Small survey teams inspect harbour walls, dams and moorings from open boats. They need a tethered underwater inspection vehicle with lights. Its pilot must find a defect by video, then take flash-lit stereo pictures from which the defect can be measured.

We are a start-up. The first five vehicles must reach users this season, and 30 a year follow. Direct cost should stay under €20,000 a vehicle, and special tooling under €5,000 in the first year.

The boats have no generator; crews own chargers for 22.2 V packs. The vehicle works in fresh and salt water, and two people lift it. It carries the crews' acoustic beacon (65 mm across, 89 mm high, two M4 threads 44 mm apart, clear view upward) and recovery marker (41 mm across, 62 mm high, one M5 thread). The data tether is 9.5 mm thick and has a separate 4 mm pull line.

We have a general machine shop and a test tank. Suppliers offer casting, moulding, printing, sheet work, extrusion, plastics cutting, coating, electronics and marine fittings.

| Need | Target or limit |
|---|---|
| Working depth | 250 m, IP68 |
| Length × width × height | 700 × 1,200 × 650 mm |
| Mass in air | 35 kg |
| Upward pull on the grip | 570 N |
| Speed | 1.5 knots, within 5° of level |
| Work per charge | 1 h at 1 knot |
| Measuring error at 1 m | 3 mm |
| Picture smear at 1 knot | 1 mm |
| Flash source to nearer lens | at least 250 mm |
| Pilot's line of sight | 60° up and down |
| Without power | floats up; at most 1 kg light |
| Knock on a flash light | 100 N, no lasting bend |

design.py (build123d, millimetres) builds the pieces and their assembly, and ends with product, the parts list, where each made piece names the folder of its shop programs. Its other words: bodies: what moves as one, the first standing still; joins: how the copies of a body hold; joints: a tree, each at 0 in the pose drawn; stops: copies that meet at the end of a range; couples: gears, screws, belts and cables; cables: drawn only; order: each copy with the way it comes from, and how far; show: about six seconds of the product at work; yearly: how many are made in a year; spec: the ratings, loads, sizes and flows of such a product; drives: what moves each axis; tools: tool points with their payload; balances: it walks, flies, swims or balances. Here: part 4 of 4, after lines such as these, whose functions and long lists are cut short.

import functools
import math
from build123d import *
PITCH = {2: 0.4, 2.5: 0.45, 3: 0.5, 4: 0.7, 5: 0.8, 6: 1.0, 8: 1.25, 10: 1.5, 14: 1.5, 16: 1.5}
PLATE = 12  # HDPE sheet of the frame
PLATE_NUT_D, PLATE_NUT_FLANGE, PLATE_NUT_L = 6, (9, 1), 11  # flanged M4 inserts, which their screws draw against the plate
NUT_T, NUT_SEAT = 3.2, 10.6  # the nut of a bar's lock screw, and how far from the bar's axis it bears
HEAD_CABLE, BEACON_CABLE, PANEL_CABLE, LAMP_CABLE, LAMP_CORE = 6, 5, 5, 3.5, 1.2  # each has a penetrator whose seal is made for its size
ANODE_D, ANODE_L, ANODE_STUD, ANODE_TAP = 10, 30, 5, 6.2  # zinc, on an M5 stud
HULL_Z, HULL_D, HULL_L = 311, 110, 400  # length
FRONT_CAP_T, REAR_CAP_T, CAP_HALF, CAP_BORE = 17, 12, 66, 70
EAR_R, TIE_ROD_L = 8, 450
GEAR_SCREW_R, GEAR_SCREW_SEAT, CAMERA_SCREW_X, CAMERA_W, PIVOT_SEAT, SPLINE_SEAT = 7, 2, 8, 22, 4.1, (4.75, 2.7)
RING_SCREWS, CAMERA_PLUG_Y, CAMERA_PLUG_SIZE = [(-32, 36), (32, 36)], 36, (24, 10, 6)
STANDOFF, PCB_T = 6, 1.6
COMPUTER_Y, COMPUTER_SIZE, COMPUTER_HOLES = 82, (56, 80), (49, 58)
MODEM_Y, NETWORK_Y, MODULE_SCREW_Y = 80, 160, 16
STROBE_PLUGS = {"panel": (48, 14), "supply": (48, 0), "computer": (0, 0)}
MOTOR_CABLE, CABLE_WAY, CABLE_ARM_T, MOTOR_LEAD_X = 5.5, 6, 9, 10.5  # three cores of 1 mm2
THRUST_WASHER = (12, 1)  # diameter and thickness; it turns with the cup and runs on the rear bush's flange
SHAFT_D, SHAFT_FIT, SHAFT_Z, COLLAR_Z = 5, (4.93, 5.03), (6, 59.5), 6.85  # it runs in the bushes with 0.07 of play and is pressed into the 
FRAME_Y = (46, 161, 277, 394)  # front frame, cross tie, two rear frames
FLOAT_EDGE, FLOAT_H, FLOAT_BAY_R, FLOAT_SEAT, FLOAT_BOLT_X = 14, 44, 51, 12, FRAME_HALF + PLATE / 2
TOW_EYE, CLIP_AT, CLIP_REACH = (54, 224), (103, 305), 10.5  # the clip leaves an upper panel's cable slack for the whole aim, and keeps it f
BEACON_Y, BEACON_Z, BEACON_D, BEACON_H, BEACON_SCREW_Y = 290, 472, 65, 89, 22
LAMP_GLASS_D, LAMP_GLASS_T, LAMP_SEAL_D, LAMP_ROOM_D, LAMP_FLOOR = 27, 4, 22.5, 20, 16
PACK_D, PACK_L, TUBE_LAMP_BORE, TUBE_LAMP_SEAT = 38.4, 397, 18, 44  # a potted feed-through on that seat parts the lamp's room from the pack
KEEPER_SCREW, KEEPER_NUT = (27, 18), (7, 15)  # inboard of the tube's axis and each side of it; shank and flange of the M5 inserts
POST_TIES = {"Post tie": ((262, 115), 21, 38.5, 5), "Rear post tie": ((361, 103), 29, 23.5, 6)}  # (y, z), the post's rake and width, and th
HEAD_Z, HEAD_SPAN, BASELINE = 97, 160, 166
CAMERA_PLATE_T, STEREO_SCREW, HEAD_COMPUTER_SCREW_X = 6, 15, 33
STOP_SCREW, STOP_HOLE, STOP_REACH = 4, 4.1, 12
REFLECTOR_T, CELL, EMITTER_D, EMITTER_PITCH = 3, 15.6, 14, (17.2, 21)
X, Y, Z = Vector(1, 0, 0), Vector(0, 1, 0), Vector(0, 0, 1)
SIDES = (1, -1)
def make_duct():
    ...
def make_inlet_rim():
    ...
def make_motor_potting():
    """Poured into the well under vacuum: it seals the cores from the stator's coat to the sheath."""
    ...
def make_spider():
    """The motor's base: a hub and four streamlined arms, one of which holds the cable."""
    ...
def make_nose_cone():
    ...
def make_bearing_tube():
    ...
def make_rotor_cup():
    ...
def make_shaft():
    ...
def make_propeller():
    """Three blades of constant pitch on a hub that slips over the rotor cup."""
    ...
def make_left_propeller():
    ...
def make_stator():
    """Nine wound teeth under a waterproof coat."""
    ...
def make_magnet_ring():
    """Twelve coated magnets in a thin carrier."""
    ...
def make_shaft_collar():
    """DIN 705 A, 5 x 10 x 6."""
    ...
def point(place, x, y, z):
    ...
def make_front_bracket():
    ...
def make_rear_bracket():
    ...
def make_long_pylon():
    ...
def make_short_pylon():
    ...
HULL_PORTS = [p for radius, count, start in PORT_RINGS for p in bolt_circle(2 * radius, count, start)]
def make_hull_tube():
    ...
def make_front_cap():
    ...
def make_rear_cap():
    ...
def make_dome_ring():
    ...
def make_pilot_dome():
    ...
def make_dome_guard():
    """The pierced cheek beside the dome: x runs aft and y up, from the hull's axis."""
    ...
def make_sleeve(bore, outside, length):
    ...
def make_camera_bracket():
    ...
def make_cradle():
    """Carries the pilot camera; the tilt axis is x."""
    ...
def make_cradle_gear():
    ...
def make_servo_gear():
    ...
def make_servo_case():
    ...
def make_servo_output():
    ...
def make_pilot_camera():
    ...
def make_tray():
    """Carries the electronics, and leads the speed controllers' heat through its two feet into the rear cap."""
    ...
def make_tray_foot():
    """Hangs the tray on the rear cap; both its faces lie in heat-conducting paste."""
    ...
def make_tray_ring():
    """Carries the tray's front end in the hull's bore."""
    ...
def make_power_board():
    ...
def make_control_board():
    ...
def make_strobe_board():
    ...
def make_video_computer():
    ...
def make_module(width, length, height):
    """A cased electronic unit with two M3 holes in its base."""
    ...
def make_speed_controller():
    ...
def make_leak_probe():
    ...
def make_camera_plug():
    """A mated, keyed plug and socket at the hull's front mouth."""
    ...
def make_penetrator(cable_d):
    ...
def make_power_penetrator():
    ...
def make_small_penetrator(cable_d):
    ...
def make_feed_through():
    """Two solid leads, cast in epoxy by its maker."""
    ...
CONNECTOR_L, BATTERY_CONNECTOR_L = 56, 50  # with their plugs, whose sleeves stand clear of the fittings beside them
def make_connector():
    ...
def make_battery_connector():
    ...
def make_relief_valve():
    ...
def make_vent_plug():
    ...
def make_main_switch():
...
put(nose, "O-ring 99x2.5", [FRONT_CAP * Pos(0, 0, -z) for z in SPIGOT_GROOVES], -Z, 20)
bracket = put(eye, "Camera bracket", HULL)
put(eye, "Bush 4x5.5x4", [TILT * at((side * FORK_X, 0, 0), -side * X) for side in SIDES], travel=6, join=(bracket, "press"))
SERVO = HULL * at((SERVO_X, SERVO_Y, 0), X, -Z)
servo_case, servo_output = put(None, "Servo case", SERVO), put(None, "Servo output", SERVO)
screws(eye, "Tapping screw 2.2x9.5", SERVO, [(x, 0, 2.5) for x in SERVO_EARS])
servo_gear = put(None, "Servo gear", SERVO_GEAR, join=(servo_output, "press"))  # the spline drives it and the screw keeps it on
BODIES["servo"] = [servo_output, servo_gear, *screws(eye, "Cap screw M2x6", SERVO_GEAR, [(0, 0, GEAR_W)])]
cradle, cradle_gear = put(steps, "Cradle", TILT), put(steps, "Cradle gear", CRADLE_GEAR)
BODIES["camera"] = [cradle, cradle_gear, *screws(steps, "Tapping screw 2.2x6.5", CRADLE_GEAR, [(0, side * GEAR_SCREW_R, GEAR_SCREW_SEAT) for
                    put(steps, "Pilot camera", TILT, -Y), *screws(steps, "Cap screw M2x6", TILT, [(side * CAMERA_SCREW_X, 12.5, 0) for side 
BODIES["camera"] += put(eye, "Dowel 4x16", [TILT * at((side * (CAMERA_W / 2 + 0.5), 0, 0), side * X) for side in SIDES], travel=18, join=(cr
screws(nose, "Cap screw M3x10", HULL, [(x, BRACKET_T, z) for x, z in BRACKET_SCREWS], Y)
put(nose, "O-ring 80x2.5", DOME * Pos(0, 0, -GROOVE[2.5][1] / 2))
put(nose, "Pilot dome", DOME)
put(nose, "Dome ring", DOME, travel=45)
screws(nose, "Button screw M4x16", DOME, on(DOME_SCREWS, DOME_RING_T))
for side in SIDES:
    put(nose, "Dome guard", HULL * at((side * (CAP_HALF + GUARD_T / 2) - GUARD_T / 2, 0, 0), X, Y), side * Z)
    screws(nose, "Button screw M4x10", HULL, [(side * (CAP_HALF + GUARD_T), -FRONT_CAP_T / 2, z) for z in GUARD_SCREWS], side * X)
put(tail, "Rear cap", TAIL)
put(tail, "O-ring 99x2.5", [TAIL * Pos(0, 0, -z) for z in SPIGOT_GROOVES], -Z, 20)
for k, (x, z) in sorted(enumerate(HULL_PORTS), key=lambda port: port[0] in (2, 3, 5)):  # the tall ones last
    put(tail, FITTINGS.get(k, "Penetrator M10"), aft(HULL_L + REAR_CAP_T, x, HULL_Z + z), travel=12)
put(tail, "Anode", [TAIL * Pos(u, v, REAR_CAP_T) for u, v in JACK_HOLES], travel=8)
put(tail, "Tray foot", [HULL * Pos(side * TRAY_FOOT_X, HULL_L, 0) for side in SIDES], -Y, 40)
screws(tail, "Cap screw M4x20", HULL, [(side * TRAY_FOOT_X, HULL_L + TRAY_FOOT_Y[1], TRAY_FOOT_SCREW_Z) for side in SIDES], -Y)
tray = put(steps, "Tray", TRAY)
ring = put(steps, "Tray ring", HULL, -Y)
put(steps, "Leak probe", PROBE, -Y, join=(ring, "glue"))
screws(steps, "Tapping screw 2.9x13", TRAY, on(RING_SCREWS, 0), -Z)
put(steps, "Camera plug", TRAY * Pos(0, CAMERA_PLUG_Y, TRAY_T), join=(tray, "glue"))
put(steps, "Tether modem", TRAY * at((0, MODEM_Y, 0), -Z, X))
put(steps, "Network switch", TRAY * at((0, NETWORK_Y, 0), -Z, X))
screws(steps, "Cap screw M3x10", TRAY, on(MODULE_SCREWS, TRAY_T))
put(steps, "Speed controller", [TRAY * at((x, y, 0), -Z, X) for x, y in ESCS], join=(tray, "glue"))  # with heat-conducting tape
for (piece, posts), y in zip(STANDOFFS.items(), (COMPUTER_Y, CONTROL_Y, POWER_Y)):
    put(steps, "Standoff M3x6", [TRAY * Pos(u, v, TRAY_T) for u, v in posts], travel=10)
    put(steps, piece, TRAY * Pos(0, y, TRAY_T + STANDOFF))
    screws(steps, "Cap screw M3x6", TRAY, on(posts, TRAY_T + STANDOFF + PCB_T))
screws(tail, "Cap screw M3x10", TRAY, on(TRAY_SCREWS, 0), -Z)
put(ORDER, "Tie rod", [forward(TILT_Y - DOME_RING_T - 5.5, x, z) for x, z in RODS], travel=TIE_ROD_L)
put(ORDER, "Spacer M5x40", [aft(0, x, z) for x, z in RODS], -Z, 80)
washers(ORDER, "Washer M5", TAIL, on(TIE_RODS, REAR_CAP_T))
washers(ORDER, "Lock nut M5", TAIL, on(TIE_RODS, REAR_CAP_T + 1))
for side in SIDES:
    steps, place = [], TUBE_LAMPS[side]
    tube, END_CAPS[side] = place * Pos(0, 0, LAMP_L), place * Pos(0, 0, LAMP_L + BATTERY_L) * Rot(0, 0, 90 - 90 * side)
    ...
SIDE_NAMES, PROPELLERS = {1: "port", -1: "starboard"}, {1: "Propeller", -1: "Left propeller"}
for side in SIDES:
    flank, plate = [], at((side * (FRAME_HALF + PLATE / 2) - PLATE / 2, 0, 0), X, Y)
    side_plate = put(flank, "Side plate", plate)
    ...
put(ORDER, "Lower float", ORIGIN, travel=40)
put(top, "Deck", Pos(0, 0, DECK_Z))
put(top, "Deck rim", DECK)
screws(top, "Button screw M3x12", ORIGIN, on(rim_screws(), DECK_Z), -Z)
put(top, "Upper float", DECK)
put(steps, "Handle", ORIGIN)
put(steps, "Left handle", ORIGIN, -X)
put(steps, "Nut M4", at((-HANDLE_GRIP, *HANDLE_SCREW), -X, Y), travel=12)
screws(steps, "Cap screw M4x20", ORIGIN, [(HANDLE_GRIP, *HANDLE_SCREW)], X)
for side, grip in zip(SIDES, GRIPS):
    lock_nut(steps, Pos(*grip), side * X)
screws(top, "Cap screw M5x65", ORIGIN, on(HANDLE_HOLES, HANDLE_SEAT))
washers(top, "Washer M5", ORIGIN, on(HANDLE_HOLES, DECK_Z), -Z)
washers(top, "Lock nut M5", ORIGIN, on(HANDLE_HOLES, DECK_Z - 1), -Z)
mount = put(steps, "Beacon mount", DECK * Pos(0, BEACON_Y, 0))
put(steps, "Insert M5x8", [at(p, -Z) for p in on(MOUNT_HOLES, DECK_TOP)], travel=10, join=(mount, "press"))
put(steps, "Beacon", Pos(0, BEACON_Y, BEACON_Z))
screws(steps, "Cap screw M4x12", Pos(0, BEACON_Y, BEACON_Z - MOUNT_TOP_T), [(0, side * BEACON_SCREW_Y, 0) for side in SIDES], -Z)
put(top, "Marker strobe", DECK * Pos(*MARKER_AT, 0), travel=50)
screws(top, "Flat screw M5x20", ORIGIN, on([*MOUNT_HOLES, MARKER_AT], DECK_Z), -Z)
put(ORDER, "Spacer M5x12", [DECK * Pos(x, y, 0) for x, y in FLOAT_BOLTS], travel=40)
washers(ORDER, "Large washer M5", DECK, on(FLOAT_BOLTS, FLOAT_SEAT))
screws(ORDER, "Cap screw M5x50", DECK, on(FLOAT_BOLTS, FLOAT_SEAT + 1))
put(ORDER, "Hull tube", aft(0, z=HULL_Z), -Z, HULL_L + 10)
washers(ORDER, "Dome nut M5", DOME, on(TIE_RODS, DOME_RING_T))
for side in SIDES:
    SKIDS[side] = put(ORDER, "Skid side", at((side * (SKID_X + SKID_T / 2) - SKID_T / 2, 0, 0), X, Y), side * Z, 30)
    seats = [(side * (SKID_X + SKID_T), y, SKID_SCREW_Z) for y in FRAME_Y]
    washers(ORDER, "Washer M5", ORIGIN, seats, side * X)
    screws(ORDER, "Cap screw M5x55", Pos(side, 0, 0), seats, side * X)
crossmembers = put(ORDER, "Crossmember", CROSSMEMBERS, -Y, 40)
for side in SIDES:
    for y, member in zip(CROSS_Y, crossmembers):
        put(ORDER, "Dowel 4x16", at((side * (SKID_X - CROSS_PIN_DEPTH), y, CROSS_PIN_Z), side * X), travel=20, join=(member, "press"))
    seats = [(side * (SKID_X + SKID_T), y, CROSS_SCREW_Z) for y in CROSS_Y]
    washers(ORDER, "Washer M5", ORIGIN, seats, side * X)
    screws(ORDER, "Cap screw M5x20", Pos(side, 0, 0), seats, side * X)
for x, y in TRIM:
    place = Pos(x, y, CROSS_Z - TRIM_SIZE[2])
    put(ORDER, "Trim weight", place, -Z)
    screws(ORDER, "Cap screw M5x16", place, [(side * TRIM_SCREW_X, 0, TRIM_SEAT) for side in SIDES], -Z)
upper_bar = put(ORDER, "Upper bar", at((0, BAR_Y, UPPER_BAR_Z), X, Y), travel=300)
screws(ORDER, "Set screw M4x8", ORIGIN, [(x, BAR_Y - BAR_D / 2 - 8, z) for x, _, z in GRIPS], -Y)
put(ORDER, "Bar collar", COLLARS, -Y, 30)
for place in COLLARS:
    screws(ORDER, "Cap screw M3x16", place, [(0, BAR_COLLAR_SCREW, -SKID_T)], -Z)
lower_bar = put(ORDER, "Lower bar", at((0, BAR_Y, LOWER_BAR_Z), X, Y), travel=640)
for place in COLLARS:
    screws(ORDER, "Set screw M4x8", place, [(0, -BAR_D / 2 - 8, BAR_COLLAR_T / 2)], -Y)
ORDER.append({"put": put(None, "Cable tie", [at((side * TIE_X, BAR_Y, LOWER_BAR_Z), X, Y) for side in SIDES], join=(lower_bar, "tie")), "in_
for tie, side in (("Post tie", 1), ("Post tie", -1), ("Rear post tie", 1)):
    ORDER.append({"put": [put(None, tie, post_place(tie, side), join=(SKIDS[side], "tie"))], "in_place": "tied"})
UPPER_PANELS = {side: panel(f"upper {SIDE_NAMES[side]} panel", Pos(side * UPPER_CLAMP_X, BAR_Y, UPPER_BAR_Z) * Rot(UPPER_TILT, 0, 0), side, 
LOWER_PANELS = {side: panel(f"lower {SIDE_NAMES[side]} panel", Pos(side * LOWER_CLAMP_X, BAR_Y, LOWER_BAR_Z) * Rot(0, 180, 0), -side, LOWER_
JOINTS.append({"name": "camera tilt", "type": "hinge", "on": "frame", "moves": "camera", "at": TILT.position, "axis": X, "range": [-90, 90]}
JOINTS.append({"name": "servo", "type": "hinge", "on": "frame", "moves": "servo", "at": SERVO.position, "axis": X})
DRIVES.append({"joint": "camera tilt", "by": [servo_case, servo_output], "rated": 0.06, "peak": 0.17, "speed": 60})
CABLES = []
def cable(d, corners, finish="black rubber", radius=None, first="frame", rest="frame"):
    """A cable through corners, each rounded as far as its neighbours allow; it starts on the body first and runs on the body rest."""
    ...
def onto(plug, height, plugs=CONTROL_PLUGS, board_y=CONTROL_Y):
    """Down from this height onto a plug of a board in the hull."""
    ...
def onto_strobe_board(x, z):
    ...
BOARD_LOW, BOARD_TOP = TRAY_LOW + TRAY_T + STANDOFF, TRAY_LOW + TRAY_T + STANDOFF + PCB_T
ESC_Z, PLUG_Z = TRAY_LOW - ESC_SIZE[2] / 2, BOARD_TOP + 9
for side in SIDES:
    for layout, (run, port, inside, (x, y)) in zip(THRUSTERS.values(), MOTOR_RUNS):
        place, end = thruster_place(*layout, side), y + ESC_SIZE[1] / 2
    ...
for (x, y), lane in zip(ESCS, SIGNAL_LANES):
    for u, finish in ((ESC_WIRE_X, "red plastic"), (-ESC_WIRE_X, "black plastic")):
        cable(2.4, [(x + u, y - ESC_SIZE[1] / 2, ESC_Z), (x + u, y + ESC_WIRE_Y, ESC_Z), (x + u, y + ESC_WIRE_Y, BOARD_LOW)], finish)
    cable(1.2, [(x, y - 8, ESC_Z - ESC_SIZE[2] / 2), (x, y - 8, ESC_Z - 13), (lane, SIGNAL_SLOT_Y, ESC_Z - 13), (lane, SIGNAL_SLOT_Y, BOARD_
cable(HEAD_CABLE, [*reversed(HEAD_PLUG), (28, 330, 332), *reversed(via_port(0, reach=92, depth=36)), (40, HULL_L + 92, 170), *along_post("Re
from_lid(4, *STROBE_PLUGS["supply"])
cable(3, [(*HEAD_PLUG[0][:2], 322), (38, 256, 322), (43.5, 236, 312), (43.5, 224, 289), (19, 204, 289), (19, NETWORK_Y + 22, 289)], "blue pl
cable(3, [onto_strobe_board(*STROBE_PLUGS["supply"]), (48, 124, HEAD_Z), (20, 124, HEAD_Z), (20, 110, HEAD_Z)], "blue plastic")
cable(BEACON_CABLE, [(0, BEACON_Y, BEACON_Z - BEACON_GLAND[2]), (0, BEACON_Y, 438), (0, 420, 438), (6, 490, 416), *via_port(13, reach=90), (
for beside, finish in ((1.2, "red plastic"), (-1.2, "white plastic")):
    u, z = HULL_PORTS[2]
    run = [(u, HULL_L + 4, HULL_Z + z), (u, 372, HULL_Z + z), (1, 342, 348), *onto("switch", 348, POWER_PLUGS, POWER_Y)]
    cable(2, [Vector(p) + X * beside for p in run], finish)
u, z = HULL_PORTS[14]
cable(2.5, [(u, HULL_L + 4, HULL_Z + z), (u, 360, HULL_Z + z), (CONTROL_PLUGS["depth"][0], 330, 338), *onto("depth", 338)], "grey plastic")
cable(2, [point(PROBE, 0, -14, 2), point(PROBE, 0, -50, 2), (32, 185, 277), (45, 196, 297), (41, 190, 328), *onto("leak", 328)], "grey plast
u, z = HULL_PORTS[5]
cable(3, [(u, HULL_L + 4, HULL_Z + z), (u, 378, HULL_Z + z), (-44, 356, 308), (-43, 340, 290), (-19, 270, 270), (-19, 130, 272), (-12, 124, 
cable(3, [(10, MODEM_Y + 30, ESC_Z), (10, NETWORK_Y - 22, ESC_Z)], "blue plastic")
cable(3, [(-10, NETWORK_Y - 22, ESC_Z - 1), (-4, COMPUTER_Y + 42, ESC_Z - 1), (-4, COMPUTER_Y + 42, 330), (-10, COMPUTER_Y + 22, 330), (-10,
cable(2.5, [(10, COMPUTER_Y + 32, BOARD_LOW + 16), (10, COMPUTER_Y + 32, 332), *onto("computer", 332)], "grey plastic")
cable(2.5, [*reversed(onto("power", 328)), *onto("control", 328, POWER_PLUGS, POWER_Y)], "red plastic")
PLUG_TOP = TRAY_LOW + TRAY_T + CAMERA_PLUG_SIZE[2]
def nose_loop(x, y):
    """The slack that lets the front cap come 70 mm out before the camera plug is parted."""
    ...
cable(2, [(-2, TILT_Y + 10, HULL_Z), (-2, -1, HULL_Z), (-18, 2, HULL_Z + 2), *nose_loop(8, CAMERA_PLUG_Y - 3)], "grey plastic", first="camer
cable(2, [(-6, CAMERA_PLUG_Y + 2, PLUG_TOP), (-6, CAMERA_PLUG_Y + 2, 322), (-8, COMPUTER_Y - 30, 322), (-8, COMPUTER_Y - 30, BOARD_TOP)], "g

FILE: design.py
for beside, finish in ((-1.2, "red plastic"), (0, "black plastic"), (1.2, "orange plastic")):
    cable(1, [*[Vector(p) + X * beside for p in (point(SERVO, 6.1, 0, -12), point(SERVO, 14, 0, -12), (-20, 22, HULL_Z - 8))], *nose_loop(8, CAMERA_PLUG_Y + 1.5 + beside)], finish)
    cable(1, [Vector(p) + X * beside for p in ((-10, CAMERA_PLUG_Y, PLUG_TOP), (-10, CAMERA_PLUG_Y, 314), (-31, 50, 316), (-31, 110, 322), *onto("servo", 324))], finish)
for x, end in ((3, MODEM_Y + 30), (16, NETWORK_Y - 22)):  # 5 V from the computer's header
    for beside, finish in ((1, "red plastic"), (-1, "black plastic")):
        cable(1.2, [(x + beside, COMPUTER_Y + 39, BOARD_LOW), (x + beside, COMPUTER_Y + 39, ESC_Z), (x + beside, end, ESC_Z)], finish)
for x, _ in EYES:
    cable(3, [(math.copysign(63, x), 104, HEAD_Z), (math.copysign(28, x), 104, HEAD_Z)], "blue plastic")
cable(3, [(0, 110, HEAD_Z), onto_strobe_board(*STROBE_PLUGS["computer"])], "grey plastic")
u, z = HULL_PORTS[5]
cable(9.5, [(u, HULL_L + REAR_CAP_T + CONNECTOR_L, HULL_Z + z), (u, 530, HULL_Z + z), (150, 600, 218), (298, 808, 140), (443, 990, 55), (545, 1095, 10), (650, 1160, 5)], radius=150)
cable(4, [(TOW_EYE[0], FRAME_Y[3] + PLATE / 2 + 36, TOW_EYE[1]), (78, 478, 206), (120, 552, 186), (148, 643, 150)], radius=100)  # spliced into the eye nut, it takes the tether's pull
cable(18, [(148, 643, 150), (176, 726, 112)])
cable(8, [(176, 726, 112), (216, 855, 70), (290, 880, 45), (305, 835, 4), (244, 780, 4), (180, 770, 50), (212, 850, 84), (287, 959, 40)], radius=60)
cable(20, [(287, 959, 40), (399, 1081, 15)])
cable(11, [(399, 1081, 15), (480, 1121, 8)], "yellow plastic")
cable(8, [(480, 1121, 8), (560, 1135, 5), (650, 1160, 5)], radius=100)


def copies(piece, shape):
    return [place * shape for place in PLACES[piece]]


if __name__ == "__main__":
    assembly = Compound(children=[
        *copies("Shelf", make_shelf()),  # Shelf
        *copies("Front frame", make_front_frame()),  # Front frame
        *copies("Cross dowel M5", make_cross_dowel(5)),  # Cross dowel M5
        *copies("Cross dowel M4", make_cross_dowel(STOP_SCREW)),  # Cross dowel M4
        *copies("Cross tie", make_cross_tie()),  # Cross tie
        *copies("Rear frame", make_rear_frame()),  # Rear frame
        *copies("Front block", make_front_block()),  # Front block
        *copies("Middle block", make_middle_block()),  # Middle block
        *copies("Inner block", make_inner_block()),  # Inner block
        *copies("Stereo housing", make_stereo_housing()),  # Stereo housing
        *copies("Camera plate", make_camera_plate()),  # Camera plate
        *copies("Stereo camera", make_stereo_camera()),  # Stereo camera
        *copies("Head computer", make_head_computer()),  # Head computer
        *copies("Stereo dome", make_stereo_dome()),  # Stereo dome
        *copies("Dome retainer", make_retainer()),  # Dome retainer
        *copies("Stereo lid", make_stereo_lid()),  # Stereo lid
        *copies("Lid seal", make_lid_seal()),  # Lid seal
        *copies("Strobe board", make_strobe_board()),  # Strobe board
        *copies("Penetrator M10", make_penetrator(MOTOR_CABLE)),  # Penetrator M10
        *copies("Head penetrator M10", make_penetrator(HEAD_CABLE)),  # Head penetrator M10
        *copies("Beacon penetrator M10", make_penetrator(BEACON_CABLE)),  # Beacon penetrator M10
        *copies("Lamp penetrator M10", make_penetrator(LAMP_CABLE)),  # Lamp penetrator M10
        *copies("Power penetrator M10", make_power_penetrator()),  # Power penetrator M10
        *copies("Head connector", make_connector()),  # Head connector
        *copies("Anode", make_anode()),  # Anode
        *copies("Vent plug", make_vent_plug()),  # Vent plug
        *copies("Front guard", make_front_guard()),  # Front guard
        *copies("Guard core", make_guard_core()),  # Guard core
        *copies("Guard collar", make_guard_collar()),  # Guard collar
        *copies("Head spacer", make_head_spacer()),  # Head spacer
        *copies("Front cap", make_front_cap()),  # Front cap
        *copies("Camera bracket", make_camera_bracket()),  # Camera bracket
        *copies("Servo case", make_servo_case()),  # Servo case
        *copies("Servo output", make_servo_output()),  # Servo output
        *copies("Servo gear", make_servo_gear()),  # Servo gear
        *copies("Cradle", make_cradle()),  # Cradle
        *copies("Cradle gear", make_cradle_gear()),  # Cradle gear
        *copies("Pilot camera", make_pilot_camera()),  # Pilot camera
        *copies("Pilot dome", make_pilot_dome()),  # Pilot dome
        *copies("Dome ring", make_dome_ring()),  # Dome ring
        *copies("Dome guard", make_dome_guard()),  # Dome guard
        *copies("Tray", make_tray()),  # Tray
        *copies("Tray foot", make_tray_foot()),  # Tray foot
        *copies("Camera plug", make_camera_plug()),  # Camera plug
        *copies("Tray ring", make_tray_ring()),  # Tray ring
        *copies("Leak probe", make_leak_probe()),  # Leak probe
        *copies("Tether modem", make_module(40, 60, 12)),  # Tether modem
        *copies("Network switch", make_module(44, 44, 10)),  # Network switch
        *copies("Speed controller", make_speed_controller()),  # Speed controller
        *copies("Video computer", make_video_computer()),  # Video computer
        *copies("Control board", make_control_board()),  # Control board
        *copies("Power board", make_power_board()),  # Power board
        *copies("Hull tube", make_hull_tube()),  # Hull tube

        *copies("Tie rod", make_rod(5, -TIE_ROD_L, 0)),  # Tie rod
        *copies("Rear cap", make_rear_cap()),  # Rear cap
        *copies("Main switch", make_main_switch()),  # Main switch
        *copies("Depth sensor", make_depth_sensor()),  # Depth sensor
        *copies("Tether connector", make_connector()),  # Tether connector
        *copies("Tube lamp body", make_tube_lamp_body()),  # Tube lamp body
        *copies("Lamp board", make_lamp_board()),  # Lamp board
        *copies("Lamp window", make_disc(LAMP_GLASS_D, LAMP_GLASS_T)),  # Lamp window
        *copies("Bezel", make_bezel()),  # Bezel
        *copies("Battery tube", make_battery_tube()),  # Battery tube
        *copies("Tube keeper", make_tube_keeper()),  # Tube keeper
        *copies("Battery pack", make_disc(PACK_D, PACK_L)),  # Battery pack
        *copies("End cap", make_end_cap()),  # End cap
        *copies("Battery connector", make_battery_connector()),  # Battery connector
        *copies("Relief valve", make_relief_valve()),  # Relief valve
        *copies("Lamp body", make_lamp_body()),  # Lamp body
        *copies("Penetrator M8", make_small_penetrator(PANEL_CABLE)),  # Penetrator M8
        *copies("Lamp penetrator M8", make_small_penetrator(LAMP_CABLE)),  # Lamp penetrator M8
        *copies("Feed-through M8", make_feed_through()),  # Feed-through M8
        *copies("Side plate", make_side_plate()),  # Side plate
        *copies("Bearing tube", make_bearing_tube()),  # Bearing tube
        *copies("Stator", make_stator()),  # Stator
        *copies("Spider", make_spider()),  # Spider
        *copies("Motor potting", make_motor_potting()),  # Motor potting
        *copies("Rotor cup", make_rotor_cup()),  # Rotor cup
        *copies("Shaft", make_shaft()),  # Shaft
        *copies("Magnet ring", make_magnet_ring()),  # Magnet ring
        *copies("Thrust washer", make_sleeve(SHAFT_D, *THRUST_WASHER)),  # Thrust washer
        *copies("Shaft collar", make_shaft_collar()),  # Shaft collar
        *copies("Nose cone", make_nose_cone()),  # Nose cone
        *copies("Propeller", make_propeller()),  # Propeller
        *copies("Duct", make_duct()),  # Duct
        *copies("Inlet rim", make_inlet_rim()),  # Inlet rim
        *copies("Front bracket", make_front_bracket()),  # Front bracket
        *copies("Left propeller", make_left_propeller()),  # Left propeller
        *copies("Rear bracket", make_rear_bracket()),  # Rear bracket
        *copies("Long pylon", make_long_pylon()),  # Long pylon
        *copies("Short pylon", make_short_pylon()),  # Short pylon
        *copies("Lower float", make_lower_float()),  # Lower float
        *copies("Deck", make_deck()),  # Deck
        *copies("Deck rim", make_deck_rim()),  # Deck rim
        *copies("Upper float", make_upper_float()),  # Upper float
        *copies("Handle", make_handle()),  # Handle
        *copies("Left handle", make_left_handle()),  # Left handle
        *copies("Beacon mount", make_beacon_mount()),  # Beacon mount
        *copies("Beacon", make_beacon()),  # Beacon
        *copies("Marker strobe", make_marker()),  # Marker strobe
        *copies("Skid side", make_skid_side()),  # Skid side
        *copies("Crossmember", make_crossmember()),  # Crossmember
        *copies("Trim weight", make_trim_weight()),  # Trim weight
        *copies("Upper bar", make_upper_bar()),  # Upper bar
        *copies("Bar collar", make_bar_collar()),  # Bar collar
        *copies("Lower bar", make_lower_bar()),  # Lower bar
        *copies("Cable tie", make_cable_tie()),  # Cable tie
        *copies("Post tie", make_post_tie()),  # Post tie
        *copies("Rear post tie", make_rear_post_tie()),  # Rear post tie
        *copies("Cable clip", make_cable_clip()),  # Cable clip
        *copies("Panel housing", make_panel_housing()),  # Panel housing
        *copies("Left panel housing", make_left_panel_housing()),  # Left panel housing
        *copies("Panel board", make_panel_board()),  # Panel board
        *copies("Emitter", make_disc(EMITTER_D, 1.6)),  # Emitter
        *copies("Panel insulator", make_panel_insulator()),  # Panel insulator
        *copies("Reflector", make_reflector()),  # Reflector
        *copies("Panel gasket", make_panel_gasket()),  # Panel gasket
        *copies("Panel window", make_panel_window()),  # Panel window
        *copies("Panel clamp", make_panel_clamp()),  # Panel clamp
        *copies("Left panel clamp", make_left_panel_clamp()),  # Left panel clamp
        *copies("Bush 4x5.5x4", make_bush(4, 5.5, 4, 9.5, 0.75)),  # Bush 4x5.5x4
        *copies("Bush 5x7x5", make_bush(5, 7, 5, 11, 1)),  # Bush 5x7x5
        *copies("Button screw M3x12", make_button_screw(3, 12)),  # Button screw M3x12
        *copies("Button screw M4x8", make_button_screw(4, 8)),  # Button screw M4x8
        *copies("Button screw M4x10", make_button_screw(4, 10)),  # Button screw M4x10
        *copies("Button screw M4x16", make_button_screw(4, 16)),  # Button screw M4x16
        *copies("Cap screw M2.5x8", make_cap_screw(2.5, 8)),  # Cap screw M2.5x8
        *copies("Cap screw M2x6", make_cap_screw(2, 6)),  # Cap screw M2x6
        *copies("Cap screw M3x10", make_cap_screw(3, 10)),  # Cap screw M3x10
        *copies("Cap screw M3x12", make_cap_screw(3, 12)),  # Cap screw M3x12
        *copies("Cap screw M3x16", make_cap_screw(3, 16)),  # Cap screw M3x16
        *copies("Cap screw M3x25", make_cap_screw(3, 25)),  # Cap screw M3x25
        *copies("Cap screw M3x6", make_cap_screw(3, 6)),  # Cap screw M3x6
        *copies("Cap screw M3x8", make_cap_screw(3, 8)),  # Cap screw M3x8
        *copies("Cap screw M4x12", make_cap_screw(4, 12)),  # Cap screw M4x12
        *copies("Cap screw M4x20", make_cap_screw(4, 20)),  # Cap screw M4x20
        *copies("Cap screw M4x25", make_cap_screw(4, 25)),  # Cap screw M4x25
        *copies("Cap screw M4x45", make_cap_screw(4, 45)),  # Cap screw M4x45
        *copies("Cap screw M5x16", make_cap_screw(5, 16)),  # Cap screw M5x16
        *copies("Cap screw M5x20", make_cap_screw(5, 20)),  # Cap screw M5x20
        *copies("Cap screw M5x35", make_cap_screw(5, 35)),  # Cap screw M5x35
        *copies("Cap screw M5x50", make_cap_screw(5, 50)),  # Cap screw M5x50
        *copies("Cap screw M5x55", make_cap_screw(5, 55)),  # Cap screw M5x55
        *copies("Cap screw M5x65", make_cap_screw(5, 65)),  # Cap screw M5x65
        *copies("Cap screw M5x110", make_cap_screw(5, 110)),  # Cap screw M5x110
        *copies("Dome nut M5", make_dome_nut()),  # Dome nut M5
        *copies("Dowel 3x10", make_rod(3, 0, 10)),  # Dowel 3x10
        *copies("Dowel 4x16", make_rod(4, 0, 16)),  # Dowel 4x16
        *copies("E-clip 4", make_e_clip()),  # E-clip 4
        *copies("Eye nut M6", make_eye_nut()),  # Eye nut M6
        *copies("Flat screw M3x8", make_flat_screw(3, 8)),  # Flat screw M3x8
        *copies("Flat screw M3x10", make_flat_screw(3, 10)),  # Flat screw M3x10
        *copies("Flat screw M5x20", make_flat_screw(5, 20)),  # Flat screw M5x20
        *copies("Flat screw M5x35", make_flat_screw(5, 35)),  # Flat screw M5x35
        *copies("Flat screw M5x60", make_flat_screw(5, 60)),  # Flat screw M5x60
        *copies("Flat screw M6x20", make_flat_screw(6, 20)),  # Flat screw M6x20
        *copies("Hexagon bolt M4x14", make_hex_bolt(4, 14)),  # Hexagon bolt M4x14
        *copies("Insert M3x4", make_insert(3, 4)),  # Insert M3x4
        *copies("Insert M5x8", make_insert(5, 8)),  # Insert M5x8
        *copies("Large washer M4", make_sleeve(4.3, 12, 1)),  # Large washer M4
        *copies("Large washer M5", make_sleeve(5.3, 15, 1)),  # Large washer M5
        *copies("Lock nut M5", make_lock_nut()),  # Lock nut M5
        *copies("Nut M4", make_nut(4, NUT_T)),  # Nut M4
        *copies("O-ring 22.5x1.5", make_o_ring(22.5, 1.5)),  # O-ring 22.5x1.5
        *copies("O-ring 35x2.5", make_o_ring(35, 2.5)),  # O-ring 35x2.5
        *copies("O-ring 71x2.5", make_o_ring(71, 2.5)),  # O-ring 71x2.5
        *copies("O-ring 77x2", make_o_ring(77, 2)),  # O-ring 77x2
        *copies("O-ring 80x2.5", make_o_ring(80, 2.5)),  # O-ring 80x2.5
        *copies("O-ring 99x2.5", make_o_ring(99, 2.5)),  # O-ring 99x2.5
        *copies("Plate nut M4", make_plate_nut(4, PLATE_NUT_D, PLATE_NUT_FLANGE[0])),  # Plate nut M4
        *copies("Plate nut M5", make_plate_nut(5, *KEEPER_NUT)),  # Plate nut M5
        *copies("Set screw M3x3", make_set_screw(3, 3)),  # Set screw M3x3
        *copies("Set screw M4x8", make_set_screw(4, 8)),  # Set screw M4x8
        *copies("Set screw M4x25", make_set_screw(4, 25)),  # Set screw M4x25
        *copies("Spacer M5x12", make_sleeve(5.3, 10, FLOAT_SEAT)),  # Spacer M5x12
        *copies("Spacer M5x40", make_sleeve(5.3, 10, 40)),  # Spacer M5x40
        *copies("Standoff M3x6", make_standoff()),  # Standoff M3x6
        *copies("Tapping screw 2.2x6.5", make_tapping_screw(2.2, 6.5)),  # Tapping screw 2.2x6.5
        *copies("Tapping screw 2.2x9.5", make_tapping_screw(2.2, 9.5)),  # Tapping screw 2.2x9.5
        *copies("Tapping screw 2.9x13", make_tapping_screw(2.9, 13)),  # Tapping screw 2.9x13
        *copies("Tapping screw 4.2x13", make_tapping_screw(4.2, 13)),  # Tapping screw 4.2x13
        *copies("Thin nut M16", make_nut(16, 8)),  # Thin nut M16
        *copies("Washer M16", make_sleeve(17, 30, 3)),  # Washer M16
        *copies("Washer M4", make_sleeve(4.3, 9, 0.8)),  # Washer M4
        *copies("Washer M5", make_sleeve(5.3, 10, 1)),  # Washer M5
    ])


# ---------------------------------------------------------------- the product
def made(material, finish, *pieces):
    return {piece: {"folder": piece.lower().replace(" ", "_"), "material": material, "finish": finish} for piece in pieces}


def bought(name, material, finish, grams=None, threads=()):
    return {"bought": name, "material": material, "finish": finish, **({"grams": grams} if grams else {}), **({"threads": list(threads)} if threads else {})}


def thread(d, start, way, length, male=False):
    return {"male": male, "d": d, "pitch": PITCH[d], "from": Vector(start), "to": Vector(start) + way * length}


ALLOY, A4, POM = "aluminium 6061-T6", "stainless steel 316", "acetal (POM)"
BRIGHT, YELLOW, CREAM = "aluminium", "#f0a01e paint", "#dfcd96 paint"
STANDARDS = {"Cap screw": "ISO4762", "Button screw": "ISO7380", "Flat screw": "ISO10642", "Set screw": "ISO4026", "Hexagon bolt": "ISO4017", "Tapping screw": "TAPPING",
             "Washer": "ISO7089", "Nut": "ISO4032", "Lock nut": "ISO7040", "Dome nut": "DIN1587", "Dowel": "ISO2338", "E-clip": "DIN6799"}
MOTOR = "frameless brushless outrunner motor 2816, 9 slots, 12 magnets, potted, 24 V 400 W, 0.55 N m"
SERVO_UNIT = "hobby servo micro 13 g, metal gears, 0.18 N m"
M10_PORT, M8_PORT = [thread(10, (0, 0, 0), -Z, 8, True)], [thread(8, (0, 0, 0), -Z, 6.4, True)]
MODULE_THREADS = [thread(3, (0, side * MODULE_SCREW_Y, 0), Z, 6) for side in SIDES]
PIECES = {
    **made("HDPE", "black plastic", "Shelf", "Front frame", "Rear frame", "Cross tie", "Side plate", "Deck", "Skid side", "Head spacer"),
    # The foam is cross-linked PVC buoyancy foam of grade HCP 50: 250 kg/m3, crushed at 5 MPa, sold for lasting use at 300 m; it takes paint without flaming
    **made("foam", YELLOW, "Upper float", "Lower float"),
    **made("foam", CREAM, "Front block", "Middle block"),
    **made("foam", "#17171a paint", "Inner block", "Guard core", "Guard collar"),
    **made(ALLOY, "black anodised", "Hull tube", "Front cap", "Rear cap", "Dome ring", "Stereo housing", "Stereo lid", "Dome retainer", "Camera plate", "Battery tube", "End cap",
           "Tube lamp body", "Panel housing", "Left panel housing", "Crossmember", "Bar collar", "Bearing tube", "Upper bar", "Lower bar"),
    **made(ALLOY, BRIGHT, "Inlet rim", "Bezel", "Reflector", "Tray", "Tray foot"),
    **made(ALLOY, "grey anodised", "Lamp body"),
    **made("aluminium 5052-H32", "black anodised", "Deck rim", "Dome guard", "Tube keeper"),
    **made("PA12", "black plastic", "Spider", "Nose cone", "Propeller", "Left propeller", "Front bracket", "Rear bracket", "Long pylon", "Short pylon", "Camera bracket",
           "Cradle", "Tray ring", "Front guard", "Handle", "Left handle", "Beacon mount", "Panel clamp", "Left panel clamp"),
    **made(POM, "black plastic", "Duct"),
    **made(POM, "white plastic", "Servo gear", "Cradle gear"),
    **made("stainless steel 430", "black paint", "Rotor cup"),  # magnetic, and sealed in epoxy paint against sea water
    **made(A4, "stainless steel", "Shaft"),
    **made("PET", "black plastic", "Panel gasket"),
    **made("PET", "white plastic", "Panel insulator"),
    **made("FR4", "green plastic", "Power board", "Control board", "Strobe board"),
    **made("FR4", "white plastic", "Panel board", "Lamp board"),
    **{piece: bought(f"{STANDARDS[kind]} {size}", A4, "stainless steel") for piece in PLACES for kind, _, size in [piece.rpartition(" ")] if kind in STANDARDS},
    **{piece: bought("ORING " + piece.split()[1], "rubber NBR", "black rubber") for piece in PLACES if piece.startswith("O-ring")},
    **{piece: {"bought": piece.upper().replace("X", "x")} for piece in PLACES if piece.startswith("Insert")},
    "Tie rod": bought(f"ROD M5x{TIE_ROD_L}", A4, "stainless steel"),
    "Thin nut M16": bought("ISO4035 M16x1.5", A4, "stainless steel"),
    "Large washer M4": bought("large washer ISO7093 M4, 12 x 1, A4", A4, "stainless steel"),
    "Thrust washer": bought("ground thrust washer 5 x 12 x 1, A4", A4, "stainless steel"),
    "Motor potting": bought("two-part marine epoxy potting resin", "epoxy", "black plastic", 1.3),
    "Large washer M5": bought("large washer ISO7093 M5, 15 x 1, A4", A4, "stainless steel"),
    **{f"Cross dowel M{m}": bought(f"cross dowel barrel nut M{m}, 10 x 12, slotted, A4", A4, "stainless steel", threads=[thread(m, (-4.5, 0, 0), X, 9)]) for m in (4, 5)},
    "Spacer M5x40": bought("round spacer M5 x 40, bore 5.3, outside 10, aluminium", ALLOY, "black anodised"),
    "Spacer M5x12": bought("round spacer M5 x 12, bore 5.3, outside 10, aluminium", ALLOY, BRIGHT),
    "Standoff M3x6": bought("brass circuit board standoff M3, 6 high, with stud", "brass", "brass", 1.3, [thread(3, (0, 0, 0), -Z, 6, True), thread(3, (0, 0, STANDOFF), -Z, 5.2)]),
    "Bush 5x7x5": bought("flanged plain bush 5 x 7 x 5, flange 11, plastic, for running under water", "filled PPS with solid lubricant", "dark grey plastic", 0.28),  # it takes up under 0.1% of water
    **{f"Plate nut M{m}": bought(f"flanged knurled press-in insert M{m}, {d} x {PLATE_NUT_L}, flange {flange}, A4", A4, "stainless steel",
                                 threads=[thread(m, (0, 0, PLATE_NUT_FLANGE[1]), -Z, PLATE_NUT_L + PLATE_NUT_FLANGE[1])])
       for m, d, flange in ((4, PLATE_NUT_D, PLATE_NUT_FLANGE[0]), (5, *KEEPER_NUT))},
    "Anode": bought("zinc pencil anode 10 x 30 with M5 stud", "zinc", "zinc", 17, [thread(5, (0, 0, 0), -Z, ANODE_STUD, True)]),
    "Camera plug": bought("keyed latching plug and socket, 8 poles, on an adhesive base", "PA6", "white plastic", 2),
    "Bush 4x5.5x4": bought("flanged plain bush 4 x 5.5 x 4, flange 9.5, plastic", "filled pa6 with solid lubricant", "dark grey plastic", 0.15),
    "Shaft collar": bought("shaft collar DIN 705 A 5, A4", A4, "stainless steel", 2.6, [thread(3, (5, 0, 3), -X, 2.5)]),
    **{tie: {**bought("black UV-stabilised nylon cable tie, 3.6 wide", "PA6", "black plastic", 0.6), "flexible": True} for tie in ("Cable tie", *POST_TIES)},
    "Cable clip": {**bought("nylon P-clip 5 mm, 10 wide, M4, black", "PA6", "black plastic", 0.6), "flexible": True},
    "Eye nut M6": bought("eye nut DIN 582 M6, A4", A4, "stainless steel", threads=[thread(6, (0, 0, 0), Z, 8.5)]),
    "Leak probe": bought("leak probe with sponge tip, 3.3 V", "ABS", "white plastic", 1),
    "Lid seal": bought("O-ring 193 x 2.5 NBR", "rubber NBR", "black rubber"),
    "Stator": bought(MOTOR, "copper on silicon steel", "dark green plastic", 62),
    "Magnet ring": bought(MOTOR, "coated NdFeB", "black plastic", 12),
    "Servo case": bought(SERVO_UNIT, "pa6, glass-filled", "black plastic", 12.7),
    "Servo output": bought(SERVO_UNIT, "brass", "brass", 0.7, [thread(2, (0, 0, 13.8), -Z, 4.5)]),
    "Pilot dome": bought("optical dome port 80 mm, acrylic, 300 m", "acrylic", "clear"),
    "Stereo dome": bought("optical dome port 76 mm, BK7 glass, 300 m", "glass", "clear"),
    "Lamp window": bought("frosted toughened glass disc 27 x 4, ground to 0.05", "glass", "#dfe4e4 plastic"),
    "Panel window": bought("toughened glass 75 x 43 x 10", "glass", "clear"),
    "Emitter": bought("white strobe LED 14 mm, 0.3 W mean, flashes of 1100 lm at 3 V 2.7 A", "ceramic", "#f2d23c plastic", 0.6),
    "Pilot camera": bought("camera module 1080p with M12 lens, USB, 5 V 1 W", "ABS", "black plastic", 16, [thread(2, (side * CAMERA_SCREW_X, 10, 0), -Y, 5) for side in SIDES]),
    "Stereo camera": bought("global-shutter camera 5 MP with 4.8 mm lens, USB 3, 5 V 3 W", ALLOY, "black anodised", 150,
                            [thread(3, (side * STEREO_SCREW, side * STEREO_SCREW, 0), -Z, 6) for side in SIDES]),
    "Head computer": bought("embedded computer with 2 TB storage, 9 to 36 V 15 W", ALLOY, "black anodised", 190),
    "Video computer": bought("single-board computer with heat sink, 5 V 6 W", "FR4", "green plastic", 70),
    "Tether modem": bought("tether modem module, 5 V 2 W", "ABS", "blue plastic", 35, MODULE_THREADS),
    "Network switch": bought("Ethernet switch module, 5 V 1 W", "ABS", "grey plastic", 25, MODULE_THREADS),
    "Speed controller": bought("brushless speed controller 30 A, 7 to 34 V, reversible", "FR4", "blue plastic", 16),
    "Battery pack": bought("lithium-ion battery pack 6S2P 22.2 V 6 Ah 40 A, with fuse, protection board, thermistor, plugs and two through cores", "ABS", "blue plastic", 680),
    "Beacon": bought("acoustic positioning beacon, 9 to 28 V 5 W, 300 m", ALLOY, "black anodised", 560, [thread(4, (0, side * BEACON_SCREW_Y, 0), Z, 9) for side in SIDES]),
    "Marker strobe": bought("recovery marker, self-contained, 300 m", POM, "black plastic", 90, [thread(5, (0, 0, 0), Z, 14)]),
    "Trim weight": bought("coated lead trim weight 80 x 40 x 12", "lead", "black plastic", 415),
    **{piece: bought(f"cable penetrator M10 for {d:g} mm cable, with O-ring and compression seal, 300 m", ALLOY, "black anodised", 9, M10_PORT)
       for piece, d in (("Penetrator M10", MOTOR_CABLE), ("Head penetrator M10", HEAD_CABLE), ("Beacon penetrator M10", BEACON_CABLE), ("Lamp penetrator M10", LAMP_CABLE))},
    "Power penetrator M10": bought("cable penetrator M10 for 7.5 mm cable, with O-ring and compression seal", ALLOY, "black anodised", 9, M10_PORT),
    "Battery connector": bought("wet-mate bulkhead connector M14 with O-ring and moulded plug, 2 poles of 40 A and 4 of 3 A", A4, "black plastic", 60, [thread(14, (0, 0, 0), -Z, 11.2, True)]),
    "Relief valve": bought("pressure relief valve and vacuum test port M10 with O-rings, opens at 0.7 bar, 300 m", ALLOY, "red anodised", 8, M10_PORT),
    "Head connector": bought("wet-mate bulkhead connector M10 with O-ring and moulded plug, 8 poles of 5 A", ALLOY, "black plastic", 24, M10_PORT),
    **{piece: bought(f"cable penetrator M8 for {d:g} mm cable, with O-ring and compression seal, 300 m", A4, "stainless steel", 6, M8_PORT)
       for piece, d in (("Penetrator M8", PANEL_CABLE), ("Lamp penetrator M8", LAMP_CABLE))},
    "Feed-through M8": bought("epoxy-potted wire feed-through M8 with O-ring and two solid leads of 3 A, 300 m", A4, "stainless steel", 6, M8_PORT),
    "Tether connector": bought("wet-mate bulkhead connector M10 with O-ring and moulded plug, 4 poles", A4, "black plastic", 45, M10_PORT),
    "Vent plug": bought("vent and vacuum test plug M10 with O-rings", ALLOY, "red anodised", 12, M10_PORT),
    "Main switch": bought("sealed rotary switch M10 with O-ring, 30 V 5 A", ALLOY, "red anodised", 20, M10_PORT),
    "Depth sensor": bought("pressure sensor M10 with O-ring, 30 bar, 3.3 V", ALLOY, "red anodised", 8, M10_PORT),
}


def spin(turns):
    return {drive["joint"]: 360 * turns["heave" in drive["joint"]] for drive in DRIVES[:-1]}


product = {
    "name": "Inspection ROV with stereo camera skid",
    "yearly": 30,
    "pieces": PIECES,
    "bodies": BODIES,
    "joins": JOINS,
    "joints": JOINTS,
    "stops": STOPS,
    "couples": [{"follows": "servo", "drive": "camera tilt", "ratio": -1, "between": [servo_gear, cradle_gear]}],
    "drives": DRIVES,
    "tools": [{"on": "Pilot camera-1", "at": point(TILT, 0, -15, 0), "payload_kg": 0}],
    # It swims: with two trim weights it weighs 29.2 kg and displaces 29.7 litres, so in fresh water it is 0.5 kg light; at 300 m the foam and the housings lose 0.25 kg of that.
    # Its centre of mass is at y 194, z 243, between the heave pairs, and its centre of buoyancy 20 mm over it.
    # The middle pair does the heave, with no pitch. Surge acts 68 above the centre of mass; against it both heave pairs run ahead, 131 apart, and the aft one gives up to 13.1 N m.
    # At 2 knots (100 N, 6.8 N m) each pair gives 52 N, of the aft one's 100 and the 73 that the middle one has left past tubes and skid.
    # The control board serves depth, roll and pitch first and gives surge what is left: all 164 N (11.2 N m) in a burst, and up to 140 N in level flight.
    "balances": True,

    # Supply: two packs, 22.2 V 6 Ah 40 A each, charged in their tubes through the Battery connectors. Each reaches the power board through a Power penetrator, a 40 A fuse, an ideal diode and its own shunt.
    #   Motor rail, 22.2 V 64 A, behind the stop transistors: eight 30 A speed controllers, each with one cable of 3 x 1 mm2 to its stator.
    #   A thruster takes 7.7 A at its rated load and 18 A at most; the control board reads each pack's current and voltage, and eases all throttles when either reaches 32 A or falls to 19.8 V.
    #   A brake chopper burns what the motors give back, up to 40 A, and holds the rail to 27 V.
    #   House rail, 22.2 V 3.9 A, tapped by diodes ahead of the 40 A fuses, through a 5 A fuse and the main switch to three fused branches:
    #   Head, 1.5 A: its cable, which also carries Ethernet, to the strobe board, head computer and cameras; each panel gets 5.4 A flashes of 1.4 ms from a 16 V bank.
    #   Control, 1 A: control board and beacon; its converter gives 5 V 3 A to computer, modem, switch, camera and servo.
    #   Lamps, 1.4 A: four drivers of 1 A constant current, each with its own plug and pair of cores.
    # Signals: a pulse lead from the control board to each speed controller and to the servo; depth sensor and leak probe on its plugs, motion sensor and compass on it.
    # Stop: a command, 1 s without the link or the main switch opens the stop transistors. The lower lamps' cores run through the packs and in the battery cables.
    "cables": CABLES,
    "order": ORDER,
    "show": [
        {"light": True, "move": {"camera tilt": 45, **spin((0, 3))}, "seconds": 1.5},
        {"move": {"camera tilt": -50, **spin((4, 4))}, "seconds": 2},
        {"move": {**{f"upper {name} panel aim": 14 for name in SIDE_NAMES.values()}, **{f"lower {name} panel aim": -20 for name in SIDE_NAMES.values()}, **spin((7, 5))}, "seconds": 1.5},
        {"move": {"camera tilt": 0, **spin((5, 2))}, "seconds": 1.5},
    ],
    "spec": {
        "grams": 28000,
        "size": [1067, None, 561],
        "volts": 22.2,
        "ip": 68,
        "loads": [{"on": "Handle-1", "newtons": 570, "way": [0, 0, 1], "at": [7, 184, 460]}],  # twice its weight
    },
}
